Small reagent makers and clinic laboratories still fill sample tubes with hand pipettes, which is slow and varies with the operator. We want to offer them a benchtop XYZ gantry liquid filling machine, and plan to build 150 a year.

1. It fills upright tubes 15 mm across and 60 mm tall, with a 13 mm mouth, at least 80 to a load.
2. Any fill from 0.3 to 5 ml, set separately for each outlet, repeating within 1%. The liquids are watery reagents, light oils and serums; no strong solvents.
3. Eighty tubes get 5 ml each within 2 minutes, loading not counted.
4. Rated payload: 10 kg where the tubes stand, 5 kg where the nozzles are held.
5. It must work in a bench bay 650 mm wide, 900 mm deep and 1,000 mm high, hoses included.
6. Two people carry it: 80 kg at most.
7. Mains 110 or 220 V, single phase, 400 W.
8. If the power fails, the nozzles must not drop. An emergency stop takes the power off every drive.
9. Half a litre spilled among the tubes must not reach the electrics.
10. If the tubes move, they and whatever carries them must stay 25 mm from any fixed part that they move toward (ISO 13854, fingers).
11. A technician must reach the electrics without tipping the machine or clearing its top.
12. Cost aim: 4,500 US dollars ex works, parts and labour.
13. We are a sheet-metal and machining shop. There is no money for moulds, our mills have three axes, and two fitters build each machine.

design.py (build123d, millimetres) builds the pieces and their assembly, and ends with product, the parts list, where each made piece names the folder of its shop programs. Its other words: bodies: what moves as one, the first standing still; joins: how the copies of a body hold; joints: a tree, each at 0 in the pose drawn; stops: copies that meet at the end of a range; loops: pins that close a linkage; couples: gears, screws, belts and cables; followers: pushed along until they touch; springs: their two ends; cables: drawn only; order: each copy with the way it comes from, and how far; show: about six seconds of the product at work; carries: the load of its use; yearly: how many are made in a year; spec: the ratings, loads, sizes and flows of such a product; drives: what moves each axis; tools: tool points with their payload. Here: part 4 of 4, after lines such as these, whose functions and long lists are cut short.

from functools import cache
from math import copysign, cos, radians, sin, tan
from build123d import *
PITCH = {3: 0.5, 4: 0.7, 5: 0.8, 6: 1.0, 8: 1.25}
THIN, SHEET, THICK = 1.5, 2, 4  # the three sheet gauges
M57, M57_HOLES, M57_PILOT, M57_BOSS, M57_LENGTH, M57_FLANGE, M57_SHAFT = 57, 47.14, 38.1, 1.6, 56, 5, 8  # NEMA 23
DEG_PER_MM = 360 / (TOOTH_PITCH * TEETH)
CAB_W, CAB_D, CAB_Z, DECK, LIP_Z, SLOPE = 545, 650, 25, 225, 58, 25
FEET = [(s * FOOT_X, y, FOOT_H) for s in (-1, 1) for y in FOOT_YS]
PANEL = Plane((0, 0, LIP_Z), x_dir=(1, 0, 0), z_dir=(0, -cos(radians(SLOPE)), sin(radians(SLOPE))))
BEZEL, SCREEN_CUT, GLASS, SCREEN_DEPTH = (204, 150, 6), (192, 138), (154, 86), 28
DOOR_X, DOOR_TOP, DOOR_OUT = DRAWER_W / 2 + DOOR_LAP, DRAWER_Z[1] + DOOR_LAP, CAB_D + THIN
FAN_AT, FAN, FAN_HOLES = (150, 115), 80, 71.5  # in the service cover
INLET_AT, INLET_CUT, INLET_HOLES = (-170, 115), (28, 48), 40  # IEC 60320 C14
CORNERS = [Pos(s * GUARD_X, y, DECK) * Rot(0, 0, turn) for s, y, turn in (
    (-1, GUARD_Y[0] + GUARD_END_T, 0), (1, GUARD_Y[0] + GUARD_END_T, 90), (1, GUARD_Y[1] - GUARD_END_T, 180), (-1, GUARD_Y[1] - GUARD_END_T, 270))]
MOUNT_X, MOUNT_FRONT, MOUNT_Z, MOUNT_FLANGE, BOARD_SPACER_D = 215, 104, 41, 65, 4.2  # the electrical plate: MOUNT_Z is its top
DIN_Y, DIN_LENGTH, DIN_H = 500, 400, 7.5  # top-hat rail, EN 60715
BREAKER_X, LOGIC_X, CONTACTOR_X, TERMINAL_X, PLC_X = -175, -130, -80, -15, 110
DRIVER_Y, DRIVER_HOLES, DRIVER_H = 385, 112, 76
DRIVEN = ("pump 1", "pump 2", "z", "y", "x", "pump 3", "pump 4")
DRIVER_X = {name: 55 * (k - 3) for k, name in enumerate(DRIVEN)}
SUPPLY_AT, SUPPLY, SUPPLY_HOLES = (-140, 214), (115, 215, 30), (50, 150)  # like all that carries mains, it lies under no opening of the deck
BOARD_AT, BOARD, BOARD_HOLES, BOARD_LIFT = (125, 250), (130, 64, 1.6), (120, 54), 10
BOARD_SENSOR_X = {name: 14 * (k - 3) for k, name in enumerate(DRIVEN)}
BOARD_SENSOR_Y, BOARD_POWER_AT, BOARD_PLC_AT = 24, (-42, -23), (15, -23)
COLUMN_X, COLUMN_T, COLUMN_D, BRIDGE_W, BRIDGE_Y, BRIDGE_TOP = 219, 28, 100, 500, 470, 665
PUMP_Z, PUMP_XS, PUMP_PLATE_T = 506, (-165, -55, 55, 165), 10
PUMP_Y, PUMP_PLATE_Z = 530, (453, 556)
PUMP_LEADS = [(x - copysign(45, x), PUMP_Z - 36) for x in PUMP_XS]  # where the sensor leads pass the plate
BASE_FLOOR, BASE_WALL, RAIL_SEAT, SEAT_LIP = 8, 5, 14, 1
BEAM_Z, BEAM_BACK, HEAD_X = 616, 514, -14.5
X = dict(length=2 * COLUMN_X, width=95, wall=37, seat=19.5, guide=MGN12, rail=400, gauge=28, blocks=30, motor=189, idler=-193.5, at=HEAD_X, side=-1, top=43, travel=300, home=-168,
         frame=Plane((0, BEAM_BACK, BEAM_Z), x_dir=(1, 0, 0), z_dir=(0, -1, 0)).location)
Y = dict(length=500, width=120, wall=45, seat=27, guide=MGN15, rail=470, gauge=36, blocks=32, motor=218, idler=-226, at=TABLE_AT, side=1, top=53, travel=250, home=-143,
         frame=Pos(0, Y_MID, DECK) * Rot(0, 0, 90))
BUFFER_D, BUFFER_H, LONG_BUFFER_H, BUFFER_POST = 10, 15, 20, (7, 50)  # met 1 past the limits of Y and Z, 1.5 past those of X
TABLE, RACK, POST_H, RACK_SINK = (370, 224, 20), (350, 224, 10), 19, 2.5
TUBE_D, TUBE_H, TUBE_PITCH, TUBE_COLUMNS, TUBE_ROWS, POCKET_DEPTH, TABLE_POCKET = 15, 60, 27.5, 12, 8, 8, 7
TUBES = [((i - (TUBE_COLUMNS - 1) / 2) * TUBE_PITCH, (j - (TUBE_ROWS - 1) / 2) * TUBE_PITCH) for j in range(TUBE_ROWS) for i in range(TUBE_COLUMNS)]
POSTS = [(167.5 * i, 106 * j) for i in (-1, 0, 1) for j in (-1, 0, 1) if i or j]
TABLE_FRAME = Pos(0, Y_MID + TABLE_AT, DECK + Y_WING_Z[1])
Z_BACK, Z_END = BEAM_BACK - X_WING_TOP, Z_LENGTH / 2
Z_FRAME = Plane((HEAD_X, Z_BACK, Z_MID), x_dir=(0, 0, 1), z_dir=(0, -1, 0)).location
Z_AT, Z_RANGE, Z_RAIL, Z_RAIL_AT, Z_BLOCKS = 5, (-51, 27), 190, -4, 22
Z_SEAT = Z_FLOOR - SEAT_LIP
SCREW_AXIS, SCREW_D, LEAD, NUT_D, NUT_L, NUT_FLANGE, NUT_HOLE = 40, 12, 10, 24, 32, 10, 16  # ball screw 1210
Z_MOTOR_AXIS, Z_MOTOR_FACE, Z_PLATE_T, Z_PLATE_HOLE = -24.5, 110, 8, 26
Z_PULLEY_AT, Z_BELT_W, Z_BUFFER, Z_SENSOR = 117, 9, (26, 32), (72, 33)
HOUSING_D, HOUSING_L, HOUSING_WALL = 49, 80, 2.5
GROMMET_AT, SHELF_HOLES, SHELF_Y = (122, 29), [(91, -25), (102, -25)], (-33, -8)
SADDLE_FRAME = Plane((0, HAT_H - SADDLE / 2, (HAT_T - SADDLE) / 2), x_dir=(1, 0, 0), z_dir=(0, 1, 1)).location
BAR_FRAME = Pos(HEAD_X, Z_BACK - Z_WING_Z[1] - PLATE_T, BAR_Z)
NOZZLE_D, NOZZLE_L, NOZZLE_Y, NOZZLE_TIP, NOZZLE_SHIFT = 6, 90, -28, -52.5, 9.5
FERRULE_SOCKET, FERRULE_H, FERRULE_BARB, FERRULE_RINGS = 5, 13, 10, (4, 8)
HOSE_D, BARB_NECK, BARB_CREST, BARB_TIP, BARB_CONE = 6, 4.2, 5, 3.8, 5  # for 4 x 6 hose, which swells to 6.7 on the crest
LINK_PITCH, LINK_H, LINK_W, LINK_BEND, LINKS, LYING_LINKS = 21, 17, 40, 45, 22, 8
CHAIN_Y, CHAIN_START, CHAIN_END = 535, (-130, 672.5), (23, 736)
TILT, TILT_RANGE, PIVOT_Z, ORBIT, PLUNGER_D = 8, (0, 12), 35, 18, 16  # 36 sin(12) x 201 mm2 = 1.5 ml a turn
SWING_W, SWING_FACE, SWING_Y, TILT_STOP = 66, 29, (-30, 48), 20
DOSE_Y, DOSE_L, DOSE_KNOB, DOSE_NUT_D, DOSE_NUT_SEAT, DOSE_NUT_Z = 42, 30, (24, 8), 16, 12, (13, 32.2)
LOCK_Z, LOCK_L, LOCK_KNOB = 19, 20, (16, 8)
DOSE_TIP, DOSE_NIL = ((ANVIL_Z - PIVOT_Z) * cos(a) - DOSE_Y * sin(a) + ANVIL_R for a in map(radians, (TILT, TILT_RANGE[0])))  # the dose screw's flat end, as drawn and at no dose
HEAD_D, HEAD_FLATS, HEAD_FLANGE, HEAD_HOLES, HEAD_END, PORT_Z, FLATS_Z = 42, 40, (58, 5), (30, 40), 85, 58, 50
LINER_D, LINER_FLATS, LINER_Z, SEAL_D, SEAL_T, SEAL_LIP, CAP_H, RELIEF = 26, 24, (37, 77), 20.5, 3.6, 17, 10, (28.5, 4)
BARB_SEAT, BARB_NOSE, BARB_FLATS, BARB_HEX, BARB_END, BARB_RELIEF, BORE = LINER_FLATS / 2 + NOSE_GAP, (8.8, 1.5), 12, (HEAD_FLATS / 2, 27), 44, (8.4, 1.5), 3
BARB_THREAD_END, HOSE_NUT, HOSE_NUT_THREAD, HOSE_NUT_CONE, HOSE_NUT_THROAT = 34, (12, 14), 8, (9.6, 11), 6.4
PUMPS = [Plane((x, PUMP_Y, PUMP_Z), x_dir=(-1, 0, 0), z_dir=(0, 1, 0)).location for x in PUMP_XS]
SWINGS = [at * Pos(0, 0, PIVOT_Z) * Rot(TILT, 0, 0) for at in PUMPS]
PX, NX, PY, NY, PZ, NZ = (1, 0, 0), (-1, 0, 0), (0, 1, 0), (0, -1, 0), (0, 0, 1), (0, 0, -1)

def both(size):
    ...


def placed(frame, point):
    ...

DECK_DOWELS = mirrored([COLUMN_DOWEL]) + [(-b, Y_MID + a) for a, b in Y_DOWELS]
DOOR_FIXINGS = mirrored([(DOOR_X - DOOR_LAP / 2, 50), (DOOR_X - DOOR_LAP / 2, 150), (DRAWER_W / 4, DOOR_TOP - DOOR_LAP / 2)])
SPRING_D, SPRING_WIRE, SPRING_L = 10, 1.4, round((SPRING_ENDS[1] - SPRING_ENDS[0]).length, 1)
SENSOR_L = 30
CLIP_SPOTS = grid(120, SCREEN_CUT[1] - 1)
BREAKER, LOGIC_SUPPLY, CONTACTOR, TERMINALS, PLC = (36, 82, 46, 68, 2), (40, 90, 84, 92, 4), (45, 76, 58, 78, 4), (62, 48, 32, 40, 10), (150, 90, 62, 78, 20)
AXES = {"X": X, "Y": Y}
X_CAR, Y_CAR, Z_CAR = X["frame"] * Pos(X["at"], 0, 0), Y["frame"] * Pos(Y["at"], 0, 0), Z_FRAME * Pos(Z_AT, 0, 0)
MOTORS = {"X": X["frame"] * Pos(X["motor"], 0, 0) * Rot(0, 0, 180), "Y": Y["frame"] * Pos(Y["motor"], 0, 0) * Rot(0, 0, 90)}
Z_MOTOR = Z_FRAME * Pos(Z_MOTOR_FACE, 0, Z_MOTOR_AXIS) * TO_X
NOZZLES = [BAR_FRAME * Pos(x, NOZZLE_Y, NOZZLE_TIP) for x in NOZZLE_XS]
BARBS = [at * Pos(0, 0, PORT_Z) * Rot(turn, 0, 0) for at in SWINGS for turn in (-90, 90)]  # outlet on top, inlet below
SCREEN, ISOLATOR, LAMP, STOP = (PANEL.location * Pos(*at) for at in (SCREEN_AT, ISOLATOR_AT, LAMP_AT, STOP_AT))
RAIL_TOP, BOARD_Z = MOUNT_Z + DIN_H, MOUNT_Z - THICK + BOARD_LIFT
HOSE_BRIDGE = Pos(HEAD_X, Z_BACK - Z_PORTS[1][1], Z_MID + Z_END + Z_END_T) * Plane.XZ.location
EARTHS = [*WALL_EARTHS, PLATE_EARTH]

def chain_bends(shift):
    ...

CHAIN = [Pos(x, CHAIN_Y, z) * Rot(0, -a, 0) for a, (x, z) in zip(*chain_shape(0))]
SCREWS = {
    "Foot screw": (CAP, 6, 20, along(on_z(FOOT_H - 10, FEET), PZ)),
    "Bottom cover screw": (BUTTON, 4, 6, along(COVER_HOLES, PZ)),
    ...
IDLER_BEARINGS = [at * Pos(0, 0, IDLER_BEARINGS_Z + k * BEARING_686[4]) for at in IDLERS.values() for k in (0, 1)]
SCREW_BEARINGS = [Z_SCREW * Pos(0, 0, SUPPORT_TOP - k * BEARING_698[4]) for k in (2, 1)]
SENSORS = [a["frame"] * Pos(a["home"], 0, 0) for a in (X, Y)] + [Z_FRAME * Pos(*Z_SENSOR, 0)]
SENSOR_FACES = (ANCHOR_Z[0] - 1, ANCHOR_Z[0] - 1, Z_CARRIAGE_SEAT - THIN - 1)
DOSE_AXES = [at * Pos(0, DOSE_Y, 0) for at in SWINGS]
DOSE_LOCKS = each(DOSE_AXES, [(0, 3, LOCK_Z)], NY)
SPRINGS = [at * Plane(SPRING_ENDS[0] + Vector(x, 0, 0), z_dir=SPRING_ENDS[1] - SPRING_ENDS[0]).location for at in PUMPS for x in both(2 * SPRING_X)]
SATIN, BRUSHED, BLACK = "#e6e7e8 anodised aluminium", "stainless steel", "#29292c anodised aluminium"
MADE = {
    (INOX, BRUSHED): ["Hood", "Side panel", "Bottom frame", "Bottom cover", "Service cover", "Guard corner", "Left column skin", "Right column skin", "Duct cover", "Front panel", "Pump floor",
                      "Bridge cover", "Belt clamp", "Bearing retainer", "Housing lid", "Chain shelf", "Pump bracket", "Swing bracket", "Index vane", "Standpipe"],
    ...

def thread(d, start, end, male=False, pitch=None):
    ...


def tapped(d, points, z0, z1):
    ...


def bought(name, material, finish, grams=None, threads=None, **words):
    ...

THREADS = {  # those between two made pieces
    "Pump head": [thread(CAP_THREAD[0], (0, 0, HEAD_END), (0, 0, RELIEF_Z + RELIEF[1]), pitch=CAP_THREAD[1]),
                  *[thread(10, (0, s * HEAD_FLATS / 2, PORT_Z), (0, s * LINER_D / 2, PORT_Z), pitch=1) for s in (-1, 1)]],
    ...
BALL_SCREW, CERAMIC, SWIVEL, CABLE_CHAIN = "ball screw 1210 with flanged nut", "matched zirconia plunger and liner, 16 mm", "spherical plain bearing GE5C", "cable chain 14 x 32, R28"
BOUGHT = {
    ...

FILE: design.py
    "Home sensor": bought("inductive proximity sensor M8 x 1, NPN, 24 V", "brass", "nickel", 12, [thread(8, (0, 0, 0), (0, 0, 1 - SENSOR_L), True, 1)]),
    "Index sensor": bought("slotted photo sensor, NPN, 24 V", "PC", "black plastic", 4),
    **{name: bought(f"urethane buffer {BUFFER_D} x {height} with M4 stud", "TPU", "black rubber", 3, [thread(4, (0, 0, 0), (0, 0, -6), True)])
       for name, height in (("Buffer", BUFFER_H), ("Long buffer", LONG_BUFFER_H))},
    "Buffer post": bought("hexagon spacer M4 x 50, male and female", "steel", "zinc steel", None, [thread(4, (0, 0, 0), (0, 0, -6), True), *tapped(4, [(0, 0)], BUFFER_POST[1], BUFFER_POST[1] - 9)]),
    "Grommet": bought("grommet 16 x 12", "rubber", "black rubber"), "Oval grommet": bought("oval grommet 22 x 16", "rubber", "black rubber"),
    "Hose tie": bought("cable tie 2.5 x 100, natural", "PA6", "#f1f1ee plastic"),
    **{name: bought(CABLE_CHAIN, "PA6", "black plastic") for name in ("Chain foot", "Chain link", "Chain head")},
    "Sample tube": bought("sample tube 15 x 60", "PP", "clear", 2.5, prop=True),
    "Plunger": bought(CERAMIC, "zirconia", "white plastic", 57), "Liner": bought(CERAMIC, "zirconia", "white plastic", 86),
    "Lip seal": bought("spring-loaded lip seal 16 x 20.5 x 3.6", "PTFE", "white plastic", 1),  # its lips spread to 2.6 and are drawn squeezed to 2.25
    "Swivel race": bought(SWIVEL, "steel", "steel"), "Swivel ball": bought(SWIVEL, "steel", "steel"),
    **{f"Thrust bearing {ring}": bought("thrust ball bearing F8-16M, 8 x 16 x 5", "steel", "steel") for ring in ("seat", "race")},
    **{name: bought("shoulder screw DIN 923, M4 x 5", "stainless steel", BRUSHED, None, [thread(4, (0, 0, 0), (0, 0, -6), True)]) for name in ("Pivot screw", "Tilt stop")},
    "Dose screw": bought("knurled thumb screw M6 x 30 with hardened flat end", "stainless steel", BRUSHED, None, [thread(6, (0, 0, 0), (0, 0, DOSE_L), True)]),
    "Dose lock": bought("knurled thumb screw M4 x 20 with brass tip", "stainless steel", BRUSHED, None, [thread(4, (0, 0, 0), (0, 0, LOCK_L), True)]),
    "Dose anvil": bought("hardened stop pin M5, hexagon 8 x 42, with ball end", "stainless steel", BRUSHED, None, [thread(5, (0, 0, 0), (0, 0, -THICK), True)]),
    "Spring anchor": bought("spring anchor post M4", "stainless steel", BRUSHED, None, [thread(4, (0, 0, 0), (0, 0, -THICK), True)]),
    **{name: {"bought": f"{standard} M{d}x{length}", "finish": BRUSHED} for name, (standard, d, length, _) in SCREWS.items()},
}


def some(piece, first=1, last=None):
    return [f"{piece}-{k}" for k in range(first, (last or first) + 1)]


def every(*screw_names):
    return [copy for name in screw_names for copy in some(name, 1, len(SCREWS[name][3]))]


def one(*pieces, k=1):
    return [f"{piece}-{k}" for piece in pieces]


def share(piece, k, count):
    """The copies that belong to the k-th of several like units."""
    return some(piece, (k - 1) * count + 1, k * count)


def heading(frame, way):
    return tuple(round(v, 6) for v in (frame * Pos(*way)).position - frame.position)


FOUR = range(1, 5)
BODIES = {
    "frame": [],
    "table": one("Y carriage", "Table", "Rack plate") + one("Belt anchor", "Belt clamp", k=2) + some("Y block", 1, 4) + some("Table dowel", 1, 2) + some("Rack post", 1, len(POSTS))
    + some("Sample tube", 1, len(TUBES)) + every("Y block screw", "Y anchor screw", "Y clamp screw", "Table screw", "Rack screw"),
    "head": one("X carriage", "Belt anchor", "Belt clamp", "Z base", "Z cover", "Z top cap", "Z bottom plate", "Hose bridge", "Hose tie", "Z rail", "Screw support", "Bearing retainer", "Z motor plate",
                "Z motor", "Z belt", "Motor housing", "Housing lid", "Grommet", "Chain shelf", "Chain head")
    + one("Home sensor", "Sensor nut", k=3) + some("X block", 1, 4) + some("Buffer", 1, 2) + some("Shelf nut", 1, 2) + some("Chain nut", 3, 4) + some("Screw bearing outer ring", 1, 2)
    + every("X block screw", "X anchor screw", "X clamp screw", "Z base screw", "Z rail screw", "Support screw", "Retainer screw", "Z motor plate screw", "Z motor screw", "Z end screw",
            "Hose bridge screw", "Housing screw", "Lid screw", "Shelf screw", "Z cover screw", "Chain head screw"),
    "nozzle slide": one("Z carriage", "Z flag", "Ball nut", "Front plate") + some("Z block", 1, 2) + some("Rod block", 1, 2) + some("Nozzle rod", 1, 2)
    + [c for k in FOUR for c in one("Nozzle clamp", "Nozzle", "Hose ferrule", k=k)]
    + every("Z block screw", "Ball nut screw", "Flag screw", "Front plate screw", "Rod block screw", "Rod screw", "Pitch screw", "Nozzle screw"),
    "z screw": one("Ball screw", "Bearing spacer", "Lock nut", "Z pulley", "Z pulley screw") + some("Screw bearing inner ring", 1, 2),
    "z rotor": one("Z motor shaft") + one("Z pulley", "Z pulley screw", k=2),
    **{f"chain link {k + 1}": some("Chain link", k + 1) for k in range(LYING_LINKS, LINKS)},
}


def joint(name, kind, on, moves, frame, axis=PZ, **words):
    return {"name": name, "type": kind, "on": on, "moves": moves, "at": tuple(frame.position), "axis": heading(frame, axis), **words}


OVER_TUBES = {"x": -HEAD_X - NOZZLE_SHIFT, "y": NOZZLES[0].position.Y - TABLE_FRAME.position.Y + TUBE_PITCH / 2}  # the nozzles go down only into tubes
JOINTS = [
    joint("x", "slide", "frame", "head", X_CAR * Pos(0, X["gauge"], RAIL_SEAT + 4), PX, range=[end - X["at"] for end in both(X["travel"])]),
    joint("y", "slide", "frame", "table", Y_CAR * Pos(0, Y["gauge"], RAIL_SEAT + 5), PX, range=[end - Y["at"] for end in both(Y["travel"])]),
    joint("z", "slide", "head", "nozzle slide", Z_CAR * Pos(0, 0, Z_SEAT + 5), PX, range=Z_RANGE, after=OVER_TUBES),  # on its lower buffer the front plate still clears the tubes
    joint("z screw", "hinge", "head", "z screw", SCREW_BEARINGS[1]),
    joint("z rotor", "hinge", "head", "z rotor", Z_MOTOR),
]
COUPLES = [
    {"follows": "z screw", "drive": "z", "ratio": -360 / LEAD, "between": ["Ball screw-1", "Ball nut-1"], "unit": True},
    {"follows": "z rotor", "drive": "z screw", "between": ["Z pulley-2", "Z pulley-1"], "belt": "Z belt-1"},
]
DRIVES = [{"joint": "z", "by": one("Z motor", "Z motor shaft"), "rated": 130, "peak": 235, "speed": 150, "brake": True}]  # 0.42 N m on a lead of 10
# A spill stays on the deck: the cables pass it in standpipes, and the Y base, the columns and the whole guard, joints included, are bedded on silicone, whose film is left out
JOINS = [  # clinch nuts, studs and spacers are pressed in, and the sheet flows into their groove
    *[[f"Side panel-{k}", other, "weld"] for k in (1, 2) for other in one("Hood", "Bottom frame")], ["Bottom frame-1", "Hood-1", "weld"],  # TIG, ground and brushed
    *[[c, "Hood-1", "weld"] for c in some("Standpipe", 1, 2)],  # TIG, all round from below, and ground flush
    *[[c, "Deck stiffener-1", "press"] for c in some("Deck dowel", 1, len(DECK_DOWELS))], *[[c, "Electrical plate-1", "press"] for c in some("Board spacer", 1, 4)],
    *[[c, f"Guard corner-{k}", "press"] for k in FOUR for c in share("Guard nut", k, 2) + share("Guard nut", k + 4, 2)],
    *[[c, "Bottom frame-1", "press"] for c in some("Foot nut", 1, len(FEET))], *[[c, "Service cover-1", "press"] for c in some("Inlet nut", 1, 2)],
    *[[c, "Hood-1", "press"] for c in some("Service cover nut", 1, len(DOOR_FIXINGS)) + some("Corner nut", 1, 4) + some("Deck stud", 1, 2)],
    *[[c, "DIN rail-1", "snap"] for c in one("Breaker", "Logic supply", "Contactor", "Terminal block", "PLC")],
    *[[c, "Touchscreen-1", "clamp"] for c in some("Screen clip", 1, 4)],  # each hooks in the case, and its jack screw draws the bezel to the sheet
    ["Stop contacts-1", "Stop button-1", "snap"], ["Hose tie-1", "Hose bridge-1", "tie"],
    *[[c, "X cover-1", "glue"] for c in some("Warning plate", 1, 2)],
    *[[c, "X beam-1", "press"] for c in some("Beam dowel", 1, 4)], *[[c, "Y carriage-1", "press"] for c in some("Table dowel", 1, 2)],
    *[[c, "Table-1", "rests"] for c in some("Sample tube", 1, len(TUBES))],
    *[[*pair, "linked"] for pair in zip(["Chain foot-1", *some("Chain link", 1, LYING_LINKS)], some("Chain link", 1, LYING_LINKS))],  # pins in eyes
    *[[f"Hose ferrule-{k}", f"Nozzle-{k}", "weld"] for k in FOUR],  # TIG
]
LOOPS, FOLLOWERS, PULLS, STOPS = [], [], [], []
# X and Y run on S-curve ramps of 1.5 m/s2, in microsteps: the laden table, 15.5 kg, then asks 23 N of its motor, and is homed before each rack.
for k, (n, a) in enumerate(AXES.items(), 1):
    axis = n.lower()
    BODIES[f"{axis} rotor"] = one("Axis motor shaft", "Drive pulley", k=k) + every(f"{n} pulley screw")
    BODIES[f"{axis} idler"] = some("Idler", k) + share("Idler bearing outer ring", k, 2)
    JOINTS += [joint(f"{axis} rotor", "hinge", "frame", f"{axis} rotor", MOTORS[n]), joint(f"{axis} idler", "hinge", "frame", f"{axis} idler", IDLER_BEARINGS[2 * k - 1])]
    COUPLES += [{"follows": f"{axis} rotor", "drive": axis, "ratio": -a["side"] * DEG_PER_MM, "between": one("Drive pulley", "Belt anchor", k=k), "belt": f"{n} belt-1"},
                {"follows": f"{axis} idler", "drive": f"{axis} rotor", "between": one("Idler", "Drive pulley", k=k), "belt": f"{n} belt-1"}]
    DRIVES.append({"joint": axis, "by": one("Axis motor", "Axis motor shaft", k=k), "rated": 80, "peak": 125, "speed": 300})  # 1.2 N m at a pitch radius of 9.55
    JOINS += [[c, f"Idler-{k}", "press"] for c in share("Idler bearing outer ring", k, 2)]
for k, bend in list(enumerate(chain_bends(0)))[LYING_LINKS:]:
    first = k == LYING_LINKS
    JOINTS.append(joint(f"chain {k}", "hinge", "frame" if first else f"chain link {k}", f"chain link {k + 1}", CHAIN[k], NY, range=[(-1 if first else -4) - bend, LINK_BEND + 3 - bend], limp=True))
LOOPS.append({"between": [f"chain link {LINKS}", "head"], "at": (CHAIN_END[0], CHAIN_Y, CHAIN_END[1]), "axis": PY})
DOSE_TURNS = [int(360 * (tip - DOSE_TIP) / PITCH[6]) for tip in (DOSE_NUT_Z[1] - DOSE_L, DOSE_NIL)]
TILT_ENDS = [end - TILT for end in TILT_RANGE]
for k, pump, swing in zip(FOUR, PUMPS, SWINGS):
    BODIES[f"cup {k}"] = one("Pump motor shaft", "Thrust bearing race", "Drive cup", "Index vane", "Swivel race", "Cup screw", k=k) + share("Vane screw", k, 2)
    BODIES[f"swing {k}"] = (one("Swing bracket", "Plunger guide", "Pump head", "Lip seal", "Liner", "Head cap", "Dose nut", "Pivot screw", "Tilt stop", k=k) + one("Pivot screw", "Tilt stop", k=k + 4)
                            + share("Head screw", k, 4) + share("Hose barb", k, 2) + share("Port O-ring", k, 2) + share("Hose nut", k, 2) + share("Spring anchor", k + 4, 2))
    BODIES[f"dose screw {k}"], BODIES[f"dose lock {k}"] = some("Dose screw", k), some("Dose lock", k)
    BODIES[f"plunger {k}"], BODIES[f"swivel {k}"] = one("Plunger", "Plunger sleeve", "Drive pin", k=k), some("Swivel ball", k)
    JOINTS += [
        joint(f"pump {k}", "hinge", "frame", f"cup {k}", pump),
        joint(f"tilt {k}", "hinge", "frame", f"swing {k}", swing, PX, range=TILT_ENDS),
        joint(f"dose {k}", "screw", f"swing {k}", f"dose screw {k}", DOSE_AXES[k - 1] * Pos(0, 0, SWING_FACE), pitch=PITCH[6], range=DOSE_TURNS, after={f"lock {k}": 360},
              holds_by=one("Dose lock", "Dose screw", k=k)),
        joint(f"lock {k}", "screw", f"swing {k}", f"dose lock {k}", DOSE_LOCKS[k - 1] * Pos(0, 0, 3), pitch=PITCH[4], range=[0, 360]),
        joint(f"plunger {k}", "turn-slide", f"swing {k}", f"plunger {k}", swing * Pos(0, 0, PORT_Z)),
        joint(f"swivel {k}", "slide", f"plunger {k}", f"swivel {k}", swing * Pos(ORBIT, 0, 0), PX),
    ]
    LOOPS.append({"type": "ball", "between": [f"swivel {k}", f"cup {k}"], "at": placed(swing, (ORBIT, 0, 0)), "axis": heading(swing, PX)})
    FOLLOWERS.append({"joint": f"tilt {k}", "between": one("Dose screw", "Dose anvil", k=k), "toward": -1})
    STOPS += [{"joint": f"tilt {k}", "at": end, "between": one("Tilt stop", "Pump bracket", k=k)} for end in TILT_ENDS]
    STOPS.append({"joint": f"dose {k}", "at": DOSE_TURNS[0], "between": one("Dose screw", "Dose nut", k=k)})
    PULLS += [{"copy": c, "from": ["frame", tuple(at.position)], "to": [f"swing {k}", placed(at, (0, 0, SPRING_L))]} for c, at in zip(share("Tilt spring", k, 2), SPRINGS[2 * k - 2:])]
    DRIVES.append({"joint": f"pump {k}", "by": one("Pump motor", "Pump motor shaft", k=k), "rated": 0.9, "peak": 1.2, "speed": 720})
    JOINS += [[*one("Plunger", "Plunger sleeve", k=k), "glue"], [*one("Drive pin", "Plunger sleeve", k=k), "press"], [*one("Swivel race", "Drive cup", k=k), "press"],
              *[[*one(bush, "Swing bracket", k=k), "press"] for bush in ("Dose nut", "Plunger guide")]]


# ---------------------------------------------------------------- order of assembly
def put(names, way=PZ, travel=60, frame=Location()):
    return {"put": names if isinstance(names, list) else [names], "from": heading(frame, way), "travel": travel}


def group(name, steps, way=PZ, travel=120, frame=Location()):
    return [{"group": name, "steps": steps}, put("@" + name, way, travel, frame)]


def slip_on(belt):
    return {"put": [belt], "in_place": "wound"}


def screw_in(name, numbers=None, clear=40):
    """One step for each direction from which these screws go in."""
    _, _, length, places = SCREWS[name]
    ways = {}
    for copy, at in zip(every(name), places):
        if numbers is None or copy in numbers:
            ways.setdefault(heading(at, PZ), []).append(copy)
    return [put(names, way, length + clear) for way, names in ways.items()]


def belt_axis_steps(n, k, base):
    a, f = AXES[n], AXES[n]["frame"]
    rings = [one("Idler bearing inner ring", "Idler bearing outer ring", k=j) for j in (2 * k - 1, 2 * k)]
    return [
        put(base), put(some(f"{n} rail", 1, 2), PZ, 60, f), *screw_in(f"{n} rail screw"),
        put(some(f"{n} block", 3, 4), NX, a["length"], f), put(some(f"{n} block", 1, 2), NX, a["length"], f),
        *group(f"{n} motor", [put(one("Axis motor", "Axis motor shaft", k=k)), put(f"Drive pulley-{k}", PZ, 40, f), *screw_in(f"{n} pulley screw")], NZ, 50, f), *screw_in(f"{n} motor screw", clear=60),
        put(f"Idler spacer-{k}", PZ, 60, f), *group(f"{n} roller", [put(f"Idler-{k}"), *[put(pair, PZ, 30, f) for pair in rings]], PZ, 60, f),
        put(f"Idler shim-{k}", PZ, 40, f), put(f"Idler nut-{k}", NZ, 20, f), *screw_in(f"{n} idler screw"), put(f"Home sensor-{k}", NZ, 30, f), put(f"Sensor nut-{k}", NZ, 40, f),
        slip_on(f"{n} belt-1"), put(f"Belt anchor-{k}", PZ, 60, f), put(f"Belt clamp-{k}", PZ, 60, f), *screw_in(f"{n} clamp screw", clear=60),
        put(f"{n} carriage-1", PZ, 60, f), *screw_in(f"{n} block screw"), *screw_in(f"{n} anchor screw"),
    ]


def pump_steps(k):
    f, s = PUMPS[k - 1], SWINGS[k - 1]
    barbs = [step for j, at in enumerate(BARBS, 1) if j in (2 * k - 1, 2 * k)
             for step in (*group(f"barb {j}", [put(f"Hose barb-{j}"), put(f"Port O-ring-{j}", NZ, 10, at)], PZ, 30, at), put(f"Hose nut-{j}", PZ, 30, at))]
    return [
        put(f"Pump bracket-{k}"), put(share("Spring anchor", k, 2), PZ, 50, f),
        put(one("Pump motor", "Pump motor shaft", k=k), NZ, 40, f), *screw_in("Pump motor screw", share("Pump motor screw", k, 4), 60),
        put(f"Index sensor-{k}", PZ, 60, f), *screw_in("Index sensor screw", share("Index sensor screw", k, 2)), put(one("Thrust bearing seat", "Thrust bearing race", k=k), PZ, 60, f),
        *group(f"cup {k}", [put(f"Drive cup-{k}"), put(one("Swivel race", "Swivel ball", k=k), PX, 20, f), put(f"Index vane-{k}", NZ, 20, f), *screw_in("Vane screw", share("Vane screw", k, 2))], PZ, 60, f),
        *screw_in("Cup screw", some("Cup screw", k)), put(f"Dose anvil-{k}", PZ, 50, f),
        {"group": f"plunger {k}", "steps": [put(f"Plunger sleeve-{k}"), put(f"Drive pin-{k}", NX, 35, s), put(f"Plunger-{k}", PZ, 30, s)]},
        {"put": [f"@plunger {k}"], "path": [heading(f, (-6.8, 0, 0)), heading(f, (0, 0, 60))]},
        *group(f"swing {k}", [
            put(f"Swing bracket-{k}"), put(f"Plunger guide-{k}", PZ, 30, s), put(f"Dose nut-{k}", NZ, 50, s), put(share("Spring anchor", k + 4, 2), NZ, 50, s),
            put(f"Dose screw-{k}", PZ, 40, s), put(f"Dose lock-{k}", PY, 30, s)], PZ, 90, s),
        put(one("Pivot screw", "Tilt stop", k=k), NX, 20, f), put(one("Pivot screw", "Tilt stop", k=k + 4), PX, 20, f), put(share("Tilt spring", k, 2), PY, 30, f),
        *group(f"head {k}", [put(f"Pump head-{k}"), put(f"Lip seal-{k}", PZ, 70, s), put(f"Liner-{k}", PZ, 70, s), *barbs, put(f"Head cap-{k}", PZ, 30, s)], PZ, 60, s),
        *screw_in("Head screw", share("Head screw", k, 4), 60),
    ]

Z_STEPS = [
    put("Z base-1", NY), *screw_in("Z base screw"), put("Z rail-1", NY), *screw_in("Z rail screw"), put("Z block-1", PZ, 200), put("Z block-2", PZ, 200),
    *group("Z drive", [
        put(one("Ball screw", "Ball nut")), *group("Z carriage", [put("Z carriage-1"), put("Z flag-1", PY), *screw_in("Flag screw")], PZ, 220), *screw_in("Ball nut screw", clear=80),
        *group("support", [put("Screw support-1"), *[put(one("Screw bearing inner ring", "Screw bearing outer ring", k=k)) for k in (1, 2)], put("Bearing retainer-1"),
                           *screw_in("Retainer screw"), put("Buffer-1", NZ)], PZ, 80),
        put("Bearing spacer-1"), put("Lock nut-1"), put("Z pulley-1"), *screw_in("Z pulley screw", ["Z pulley screw-1"])], NY, 80),
    *screw_in("Z block screw"), *screw_in("Support screw"), put("Home sensor-3", PY), put("Sensor nut-3", PY),
    *group("Z motor", [put("Z motor plate-1"), put(one("Z motor", "Z motor shaft"), NZ), *screw_in("Z motor screw"), put("Z pulley-2"), *screw_in("Z pulley screw", ["Z pulley screw-2"])], PY),
    *screw_in("Z motor plate screw", clear=60), slip_on("Z belt-1"),
    *group("housing", [put("Motor housing-1"), put("Grommet-1", PY), put("Housing lid-1", NZ), *screw_in("Lid screw"), put("Chain shelf-1", PY), *screw_in("Shelf screw"), put(some("Shelf nut", 1, 2), NY)], PY),
    put("Z top cap-1"), put("Hose bridge-1"), *group("Z foot", [put("Z bottom plate-1"), put("Buffer-2")], NZ),
    *screw_in("Z end screw"), *screw_in("Hose bridge screw"), *screw_in("Housing screw"), {"put": ["Hose tie-1"], "in_place": "tied"}, put("Z cover-1", NY), *screw_in("Z cover screw"),
    *group("nozzle bar", [
        put("Front plate-1"), put(some("Rod block", 1, 2), NY), *screw_in("Rod block screw"),
        put(some("Nozzle clamp", 1, 4), NY), put(some("Nozzle rod", 1, 2), PX, 170), *screw_in("Rod screw"), *screw_in("Pitch screw"),
        *[step for k in FOUR for step in group(f"nozzle {k}", [put(f"Nozzle-{k}"), put(f"Hose ferrule-{k}")], PZ, 280)], *screw_in("Nozzle screw")], NY),
    *screw_in("Front plate screw"),
]
BRIDGE_STEPS = [
    put("Right column-1"), put("Long buffer-2", NX),
    *group("X axis", [*belt_axis_steps("X", 1, "X beam-1"), put(some("Beam dowel", 1, 2), NX), put(some("Beam dowel", 3, 4), PX)], NX), put(one("Pump plate", "Floor tie"), NX),
    *group("left column", [put("Left column-1"), put("Long buffer-1", PX)], NX), *screw_in("Beam bolt"), *screw_in("Pump plate bolt"), *screw_in("Tie screw"),
    *[step for k in FOUR for step in (*group(f"pump {k}", pump_steps(k), PY), *screw_in("Pump screw", share("Pump screw", k, 4), 70))],
    put("Duct cover-1", PX), put("Duct cover-2", NX), *screw_in("Duct screw"), put("Pump floor-1", NZ, 130), *screw_in("Floor screw"),
    put("Left column skin-1", NX), put("Right column skin-1", PX), *screw_in("Skin top screw"), *screw_in("Skin foot screw"),
    put("Front panel-1", NY), *screw_in("Front panel screw"), put("X cover-1", NY), *screw_in("X cover screw"), put(some("Warning plate", 1, 2), NY),
    {"group": "bridge cover", "steps": [put("Bridge cover-1"), put("Oval grommet-1"), put("Chain foot-1"), *screw_in("Chain foot screw"), put(some("Chain nut", 1, 2), NZ, 30)]},
    {"put": ["@bridge cover"], "path": [(0, 0, 22), (0, 150, 0)]},  # over the pumps' knobs
    *screw_in("Bridge cover screw"), *Z_STEPS, put("Chain head-1"), *screw_in("Chain head screw"), put(some("Chain nut", 3, 4), NZ, 30),
    *[{"put": [link], "in_place": "opened"} for link in some("Chain link", 1, LINKS)],  # each is sprung over its neighbour's pins
]
ELECTRICS_STEPS = [
    put("Electrical plate-1"), put(some("Board spacer", 1, 4), NZ), put(one("Motor supply", "DIN rail", "Interface board") + some("Stepper driver", 1, len(DRIVEN)) + ["Earth lug-3"], PZ, 100), put("Earth washer-3"),
    *[step for name in ("Supply screw", "DIN rail screw", "Board screw", "Driver screw", "Plate earth screw") for step in screw_in(name, clear=90)],
    put(one("Breaker", "Logic supply", "Contactor", "Terminal block", "PLC"), PZ, 120),
    *group("service cover", [
        put("Service cover-1"), put(some("Inlet nut", 1, 2), NY, 30), put("Fan-1", NY), *screw_in("Fan screw"), put(some("Fan nut", 1, 4), NY, 30), put("Mains inlet-1", PY, 80), *screw_in("Inlet screw"),
        *screw_in("Earth stud", ["Earth stud-1"]), *[put(piece, NY) for piece in one("Earth lug", "Earth washer", "Earth nut")]], PY, 80),
    *screw_in("Electrical plate screw"),
]
INSIDE = PANEL.location
ORDER = [
    put("Hood-1"), put(some("Service cover nut", 1, len(DOOR_FIXINGS)), NY, 30), put(some("Corner nut", 1, 4), NZ, 30), put(some("Deck stud", 1, 2), PZ, 30), put(some("Standpipe", 1, 2)),
    put("Side panel-1", NX), put("Side panel-2", PX), *group("bottom frame", [put("Bottom frame-1"), put(some("Foot nut", 1, len(FEET)))], NZ),
    *group("stiffener", [put("Deck stiffener-1"), put(some("Deck dowel", 1, len(DECK_DOWELS)))], NZ, 230), put(some("Stiffener nut", 1, 2), NZ, 230),
    *[step for k, at in zip(FOUR, CORNERS) for step in group(f"corner {k}", [put(f"Guard corner-{k}"), put(share("Guard nut", k, 2), PY, 30, at), put(share("Guard nut", k + 4, 2), PX, 30, at)])],
    *screw_in("Corner screw", clear=70),
    put(one("Touchscreen", "Screen glass"), PZ, 60, INSIDE),
    *[{"put": [f"Screen clip-{k}"], "path": [heading(INSIDE, (0, copysign(3.5, y), 0)), heading(INSIDE, (0, 0, -40)), (0, 60, 0), (0, 0, -220)]} for k, (_, y) in enumerate(CLIP_SPOTS, 1)],
    put(one("Isolator plate", "Isolator knob"), PZ, 60, INSIDE), put("Isolator switch-1", NZ, 60, INSIDE), *screw_in("Isolator screw", clear=60),
    put("Buzzer lamp-1", PZ, 60, INSIDE), put(one("Stop button", "Stop mushroom"), PZ, 60, INSIDE), put(some("Panel nut", 1, 2), NZ, 50, INSIDE), put("Stop contacts-1", NZ, 40, INSIDE),
    *screw_in("Earth stud", ["Earth stud-2"]), *[put(piece, NY) for piece in one("Earth lug", "Earth washer", "Earth nut", k=2)],
    *group("Y axis", [*belt_axis_steps("Y", 2, "Y base-1"), *group("Y front", [put("Y front plate-1"), put("Buffer post-1", PY), put("Long buffer-3", PY)], NY), *screw_in("Y front screw"),
                      *group("Y rear", [put("Y rear block-1"), put("Buffer post-2", NY), put("Long buffer-4", NY)], PY), *screw_in("Y rear screw")]),
    *screw_in("Y base screw", clear=70), put("Y cover-1"), *screw_in("Y cover screw"), *screw_in("Y lip screw"),
    put(some("Table dowel", 1, 2)), put("Table-1"), *screw_in("Table screw"), put(some("Rack post", 1, len(POSTS))), put("Rack plate-1"), *screw_in("Rack screw"), put(some("Sample tube", 1, len(TUBES))),
    *group("bridge", BRIDGE_STEPS, PZ, 200), *screw_in("Column bolt", clear=200),
    put(some("End guard", 1, 2), PZ, 80), *screw_in("End guard screw"), put("Side guard-1", NX), put("Side guard-2", PX), *screw_in("Side guard screw"),
    *group("bottom cover", [put("Bottom cover-1"), put(some("Plate runner", 1, 2)), *screw_in("Runner screw")], NZ), *screw_in("Bottom cover screw"),
    put(some("Foot", 1, len(FEET)), NZ), *screw_in("Foot screw"), *group("electrics", ELECTRICS_STEPS, PY, 560), *screw_in("Service cover screw"),
]


# ---------------------------------------------------------------- cables and hoses
def route(body, d, *corners):
    """Points and headings along straight runs, joined by bends of a little over three diameters' radius."""
    corners = [Vector(c) for c in corners]
    ways = [(b - a).normalized() for a, b in zip(corners, corners[1:])]
    points = [(corners[0], ways[0])]
    for corner, before, after in zip(corners[1:], ways, ways[1:]):
        leg = 3.1 * d * tan(radians(before.get_angle(after)) / 2)
        points += [(corner - before * leg, before), (corner + after * leg, after)]
    points.append((corners[-1], ways[-1]))
    points = [p for p, last in zip(points, [None, *points]) if last is None or (p[0] - last[0]).length > 1]
    return [[body, tuple(round(v, 2) for v in p), tuple(round(v, 4) for v in way)] for p, way in points]


def cable(d, finish, *corners):
    return {"d": d, "finish": finish, "through": route("frame", d, *corners)}


def down_to(end, level):
    return [(*end[:2], level), end]


def over(start, end, level):
    """Up from one terminal, across at this height, and down to the other."""
    return down_to(start, level)[::-1] + down_to(end, level)


def terminal(x, device, pole, rear=True):
    width, depth, shoulder, _, poles = device
    return (x + (pole + 0.5 - poles / 2) * width / poles, DIN_Y + (depth / 2 - 6) * (1 if rear else -1), RAIL_TOP + shoulder - 2)


def driver_plug(name, y):
    return (DRIVER_X[name], DRIVER_Y + y, MOUNT_Z + DRIVER_H)


def on_board(x, y):
    return (BOARD_AT[0] + x, BOARD_AT[1] + y, BOARD_Z + BOARD[2])


def behind(frame, point, level, end):
    """From the back of a panel control, inward, up to this height and down to a terminal."""
    inward = placed(frame, (*point[:2], point[2] - 22))
    return [placed(frame, point), inward, (inward[0], inward[1] + 22, level), *down_to(end, level)]


def down_column(side, layer, y, top, level, end):
    """Down through a standpipe to a drip loop beside the electrical plate, and up again before it crosses over."""
    x, low, rising = side * (COLUMN_X + 6 + 8 * layer), 90 + 4 * (y % 8), y - 44
    return [(x, y, top), (x, y, low), (x, rising, low), (x, rising, level), *down_to(end, level)]


def sensor_input(name):
    return on_board(BOARD_SENSOR_X[name], BOARD_SENSOR_Y)


def through_chain(d, finish, y, entry, inside, tail):
    """From a plug in the Z motor's housing, through the grommet and the chain, and down the left column."""
    x, z = HEAD_X - GROMMET_AT[1] + entry[0], CHAIN_END[1] + entry[1]
    foot = CHAIN_START[0] - 16
    head = route("head", d, *[placed(Z_FRAME, p) for p in inside], (x, Z_BACK + HOUSING_D + 2, z), (x, y, z), (CHAIN_END[0] - 5, y, CHAIN_END[1]))
    links = [[f"chain link {k + 1}" if k >= LYING_LINKS else "frame", placed(at, (LINK_PITCH / 2, y - CHAIN_Y, 0)), heading(at, NX)] for k, at in enumerate(CHAIN) if k >= LYING_LINKS - 1]
    low = PUMP_PLATE_Z[1] + 7
    return {"d": d, "finish": finish, "through": head + links[::-1] + route("frame", d, (CHAIN_START[0] + 10, y, CHAIN_START[1]), (foot, y, CHAIN_START[1]), (foot, y, low), (foot, tail[0][1], low), *tail)}


def hose(k):
    """From a nozzle, through the tie on the hose bridge, in a loop that gives the head its travel, to a pump's outlet."""
    nozzle, barb = NOZZLES[k], BARBS[2 * k]
    x, bundle, pump = nozzle.position.X, HEAD_X + (k - 1.5) * (HOSE_D + 0.1), PUMP_XS[k]
    eye = placed(HOSE_BRIDGE * SADDLE_FRAME, (bundle - HEAD_X, 0, HOSE_D / 2 + 0.2))
    spread, back = ((0.45, 738), (0.5, 765), (0.9, 748), (0.64, 762))[k]
    return {"d": HOSE_D, "finish": "#f1f1ee plastic", "through": [
        ["nozzle slide", placed(nozzle, (0, 0, NOZZLE_L - FERRULE_SOCKET + FERRULE_H)), PZ], ["nozzle slide", (0.8 * x + 0.2 * bundle, 348, 610), ((bundle - x) / 260, 0, 1)],
        ["head", (bundle, 370, 740), (0, 0.55, 0.84)], ["head", eye, (0, 0.71, 0.71)], ["head", (bundle, 490, 842), (0, 0.91, 0.42)],
        ["frame", (bundle + 8, 610, 864), (0, 1, 0)], ["frame", (spread * pump, back, 750), (pump / 300, 0.2, -1)],
        ["frame", (0.98 * pump, back - 58, 620), (pump / 1500, -0.7, -0.7)], [f"swing {k + 1}", placed(barb, (0, 0, BARB_THREAD_END + 1)), heading(barb, NZ)]]}


# Mains, 110 or 220 V, 4 A: fused inlet with filter > isolator > 30 mA residual-current breaker > both supplies.
# Earth: inlet > stud in the service cover > electrical plate, by its four screws > stud in the hood. The plate earths the supplies; nothing above the deck carries more than 48 V.
# 48 V, 7.3 A: motor supply > contactor > terminal block > seven drivers (4.2 A peak each; the 57 motors take 3 A, the 42 motor 1.7 A).
# 24 V, 2.5 A: logic supply > PLC, touchscreen, fan, interface board, and the stop button. Its first contact feeds the contactor's coil;
# its second tells the PLC, which sends no more steps until it is reset on the screen and has homed the axes.
# Drivers 1 to 7: pump 1, pump 2, Z, Y, X, pump 3, pump 4; each has step and direction from the PLC and a four-core lead to its motor.
# Inputs 1 to 7 of the board, in the same order: index and home sensors; one cable takes them to the PLC, which also drives the buzzer lamp.
# Z brake, 24 V 0.3 A: from a PLC output, once the Z motor holds, through a pole of the contactor, so that the stop button closes it. There are no encoders.
# The drawer is wired on the bench. The cabinet's leads plug in on it, and have slack to draw it out by 350, which bares every terminal from the breaker to the motor supply.
# The cables are tied at both ends of the chain and lie in looms; ties, plugs and that slack are left out
# The four hoses are FEP, 4 x 6, stiff enough to stand in their loop; they are pushed over their barbs, and pinched by a nut at the pump, and are drawn solid
# The suction hoses go to the user's vessels from the lower barbs, and are left out
POWER, MOTOR_BUS, CONTROL, SIGNAL = "black rubber", "orange plastic", "blue plastic", "grey plastic"  # sheathed cables of two cores or more
EARTH, PLUS, MINUS = "#7fb52c plastic", "red plastic", "black plastic"  # single wires
ISOLATOR_SIDES = [placed(ISOLATOR, (x, 0, -32)) for x in (-22, 22)]
MOTOR_TERMINALS = [(SUPPLY_AT[0] + x, SUPPLY_AT[1] + SUPPLY[1] / 2 - 8, MOUNT_Z + SUPPLY[2] - 12) for x in (-25, 25)]
LUGS = [placed(at, (16, 0, 2)) for at in EARTHS]
INLET_BACK, FAN_LEAD, MAINS_X = DOOR_OUT - 55, (FAN_AT[0] - FAN / 2, CAB_D - 12, FAN_AT[1]), -255
X_PLUG, Y_PLUG = (placed(MOTORS[n], (0, M57 / 2 + 6, 8 - M57_LENGTH)) for n in "XY")
X_SENSOR, Y_SENSOR = (placed(at, (0, 0, z - SENSOR_L)) for at, z in zip(SENSORS[:2], SENSOR_FACES))
CABLES = [
    cable(7, POWER, (INLET_AT[0], INLET_BACK, INLET_AT[1]), (INLET_AT[0], 565, INLET_AT[1]), (MAINS_X, 565, INLET_AT[1]), (MAINS_X, *ISOLATOR_SIDES[0][1:]), ISOLATOR_SIDES[0]),
    cable(6, POWER, ISOLATOR_SIDES[1], (-130, *ISOLATOR_SIDES[1][1:]), (-130, 105, 165), *down_to(terminal(BREAKER_X, BREAKER, 1, False), 165)),
    cable(6, POWER, *over(terminal(BREAKER_X, BREAKER, 0), MOTOR_TERMINALS[0], 140)),
    cable(4, POWER, *over(terminal(BREAKER_X, BREAKER, 1), terminal(LOGIC_X, LOGIC_SUPPLY, 1), 150)),
    cable(3, EARTH, (INLET_AT[0] + 8, INLET_BACK, INLET_AT[1] + 15), (INLET_AT[0] + 8, 575, INLET_AT[1] + 15), (LUGS[0][0], 575, 150), (*LUGS[0][:2], 150), LUGS[0]),
    cable(3, EARTH, LUGS[1], (LUGS[1][0] + 12, *LUGS[1][1:]), (LUGS[1][0] + 12, LUGS[2][1], LUGS[1][2]), (-190, LUGS[2][1], LUGS[1][2]), (-150, *LUGS[2][1:]), LUGS[2]),
    cable(6, MOTOR_BUS, *over(MOTOR_TERMINALS[1], terminal(CONTACTOR_X, CONTACTOR, 0, False), 158)),
    cable(5, MOTOR_BUS, *over(terminal(CONTACTOR_X, CONTACTOR, 0), terminal(TERMINAL_X, TERMINALS, 0), 140)),
    *[cable(4, MOTOR_BUS, *over(terminal(TERMINAL_X, TERMINALS, k + 2, False), driver_plug(name, 12), 133 + 5 * (k % 2))) for k, name in enumerate(DRIVEN)],
    *[cable(3, SIGNAL, *over(terminal(PLC_X, PLC, k, False), driver_plug(name, -29), 143 + 3.5 * (k % 2))) for k, name in enumerate(DRIVEN)],
    cable(4, CONTROL, *over(terminal(LOGIC_X, LOGIC_SUPPLY, 2, False), on_board(*BOARD_POWER_AT), 152)),
    *[cable(2, colour, *over(terminal(LOGIC_X, LOGIC_SUPPLY, pole), (FAN_LEAD[0] - 20, FAN_LEAD[1] + y, FAN_LEAD[2]), 156 + y), (FAN_LEAD[0], FAN_LEAD[1] + y, FAN_LEAD[2]))
      for colour, pole, y in ((PLUS, 2, -3), (MINUS, 0, 0))],
    cable(4, CONTROL, *over(terminal(LOGIC_X, LOGIC_SUPPLY, 3), terminal(PLC_X, PLC, 0), 148)),
    cable(3, CONTROL, *behind(SCREEN, (-70, 30, -SCREEN_DEPTH), 172, terminal(LOGIC_X, LOGIC_SUPPLY, 0, False))),
    cable(4, SIGNAL, *behind(SCREEN, (30, 20, -SCREEN_DEPTH), 164, terminal(PLC_X, PLC, 9, False))),
    *[cable(2, colour, *behind(LAMP, (x, 0, -42), 150 + x / 2, terminal(PLC_X, PLC, pole, False))) for colour, pole, x in ((PLUS, 15, -4), (MINUS, 16, 4))],
    cable(3, CONTROL, *behind(STOP, (-7, 0, -48), 190, terminal(LOGIC_X, LOGIC_SUPPLY, 1, False))),
    cable(3, CONTROL, *behind(STOP, (7, 0, -48), 168, terminal(CONTACTOR_X, CONTACTOR, 3, False))),
    cable(4, CONTROL, *over(terminal(LOGIC_X, LOGIC_SUPPLY, 3, False), terminal(CONTACTOR_X, CONTACTOR, 2, False), 148)),
    cable(3, SIGNAL, *behind(STOP, (0, 10, -48), 140, terminal(PLC_X, PLC, 18, False))),
    cable(3, CONTROL, *over(terminal(PLC_X, PLC, 2), terminal(CONTACTOR_X, CONTACTOR, 2), 135)),
    cable(6, SIGNAL, *over(on_board(*BOARD_PLC_AT), terminal(PLC_X, PLC, 12, False), 156)),
    cable(5, POWER, Y_PLUG, (*driver_plug("y", 34)[:2], Y_PLUG[2]), driver_plug("y", 34)),
    cable(3, SIGNAL, *over(Y_SENSOR, sensor_input("y"), 183)),
    cable(5, POWER, X_PLUG, (*X_PLUG[:2], 563), (X_PLUG[0], 509, 563), *down_column(1, 0, 509, 545, 186, driver_plug("x", 34))),
    cable(3, SIGNAL, X_SENSOR, (X_SENSOR[0], 550, BEAM_Z), (X_SENSOR[0], 550, 563), (X_SENSOR[0], 513, 563), *down_column(-1, 1, 513, 545, 150, sensor_input("x"))),
    through_chain(5, POWER, CHAIN_Y + 3.5, (-2.5, 0), [(Z_MOTOR_FACE - 18, 26.5, -28), (GROMMET_AT[0], 26.5, -28)], down_column(-1, 0, 508, 545, 182, driver_plug("z", 34))),
    through_chain(3, CONTROL, CHAIN_Y - 1, (2.5, 2.5), [(Z_MOTOR_FACE - 42, 34, -35.5), (Z_MOTOR_FACE - 10, 34, -35.5), (GROMMET_AT[0] + 2.5, 26.5, -35.5)],
                  down_column(-1, 1, 508, 548, 200, terminal(CONTACTOR_X, CONTACTOR, 3))),
    through_chain(3, SIGNAL, CHAIN_Y - 4.5, (2.5, -2.5), [(*Z_SENSOR, SENSOR_FACES[2] - SENSOR_L), (*Z_SENSOR, -20), (GROMMET_AT[0] - 2.5, Z_SENSOR[1], -20)], down_column(-1, 1, 503, 548, 154, sensor_input("z"))),
    *[hose(k) for k in range(4)],
]
for k, (pump, (lead_x, lead_z)) in enumerate(zip(PUMPS, PUMP_LEADS)):
    name, side, inner = f"pump {k + 1}", copysign(1, PUMP_XS[k]), k in (1, 2)
    plug, sensor = placed(pump, (0, M57 / 2 + 6, 8 - M57_LENGTH)), placed(pump, (6 * side, lead_z - PUMP_Z, 13))
    CABLES += [cable(5, POWER, plug, (*plug[:2], 557 + 6 * inner), *down_column(side, 0, 494 + 7 * inner, 557, 170 + 6 * inner, driver_plug(name, 34))),
               cable(3, SIGNAL, sensor, (lead_x, *sensor[1:]), (lead_x, 493 + 5 * inner, lead_z), *down_column(side, 1, 493 + 5 * inner, lead_z, 158 + 4 * inner, sensor_input(name)))]


def travel_to(start, end, seconds, **others):
    steps, rest = round(abs(end - start) / 11), chain_bends(0)
    for i in range(1, steps + 1):
        x = start + (end - start) * i / steps
        links = {f"chain {k}": round(bend - rest[k], 2) for k, bend in enumerate(chain_bends(x)) if k >= LYING_LINKS and k not in (11, 19)}
        yield {"move": {"x": x, **{name: a + (b - a) * i / steps for name, (a, b) in others.items()}, **links}, "seconds": seconds / steps, "steady": True}


def fill(turns):
    return [{"move": {"z": -40}, "seconds": 0.35}, {"move": {f"pump {k}": 360 * turns for k in FOUR}, "seconds": 0.55}, {"move": {"z": 0}, "seconds": 0.35}]


GROUP_X = [4 * TUBE_PITCH * k - HEAD_X - NOZZLE_SHIFT for k in (-1, 0, 1)]
ROW_Y = NOZZLES[0].position.Y - TABLE_FRAME.position.Y - TUBES[0][1]
SHOW = [*travel_to(0, GROUP_X[0], 0.7, y=(0, ROW_Y)), *fill(1), *travel_to(*GROUP_X[:2], 0.5), *fill(2), *travel_to(*GROUP_X[1:], 0.5), *fill(3),
        *travel_to(GROUP_X[2], 0, 1, y=(ROW_Y, -Y["travel"] / 2 - Y["at"])), {"move": {"y": 0}, "seconds": 0.6}]

# The plunger's flat faces the inlet while it draws back, and the outlet half a turn later.
OUTLET, INLET = (placed(barb, (0, 0, BARB_HEX[1] - 2)) for barb in BARBS[:2])
CHAMBER = placed(SWINGS[0], (0, 0, LINER_Z[1] - 5.2))
DRAWING, DELIVERING = ({"pump 1": angle} for angle in (0, 180))
FLOWS = [
    {"of": "water", "bar": 1, "in": INLET, "out": CHAMBER, "open": DRAWING, "shut": DELIVERING, "bore": 2},
    {"of": "water", "bar": 2, "in": CHAMBER, "out": OUTLET, "open": DELIVERING, "shut": DRAWING, "bore": 2},
    {"of": "water", "bar": 1, "in": placed(NOZZLES[0], (0, 0, NOZZLE_L - FERRULE_SOCKET + FERRULE_H + FERRULE_BARB - 1)), "out": placed(NOZZLES[0], (0, 0, 1)), "bore": 2.5},
]

product = {
    "name": "XYZ gantry liquid filler with four ceramic plunger pumps",
    "yearly": 150,
    "pieces": {**{name: {"folder": name.lower().replace(" ", "_"), "material": material, "finish": finish, **({"threads": THREADS[name]} if name in THREADS else {})}
                  for (material, finish), names in MADE.items() for name in names}, **BOUGHT},
    "bodies": BODIES,
    "joins": JOINS,
    "joints": JOINTS,
    "stops": STOPS,
    "loops": LOOPS,
    "couples": COUPLES,
    "followers": FOLLOWERS,
    "springs": PULLS,
    "drives": DRIVES,
    "tools": [{"on": "Table-1", "at": placed(TABLE_FRAME, (0, 0, TABLE[2])), "payload_kg": 10}, {"on": "Front plate-1", "at": placed(BAR_FRAME, (NOZZLE_SHIFT, NOZZLE_Y, NOZZLE_TIP)), "payload_kg": 5}],
    "carries": [{"on": ["Table-1"], "newtons": 100}],
    "cables": CABLES,
    "order": ORDER,
    "show": SHOW,
    "spec": {"size": [CAB_W, CAB_D, 790], "grams": 69000, "volts": 220, "watts": 400, "flows": FLOWS},  # the power is an estimate
}
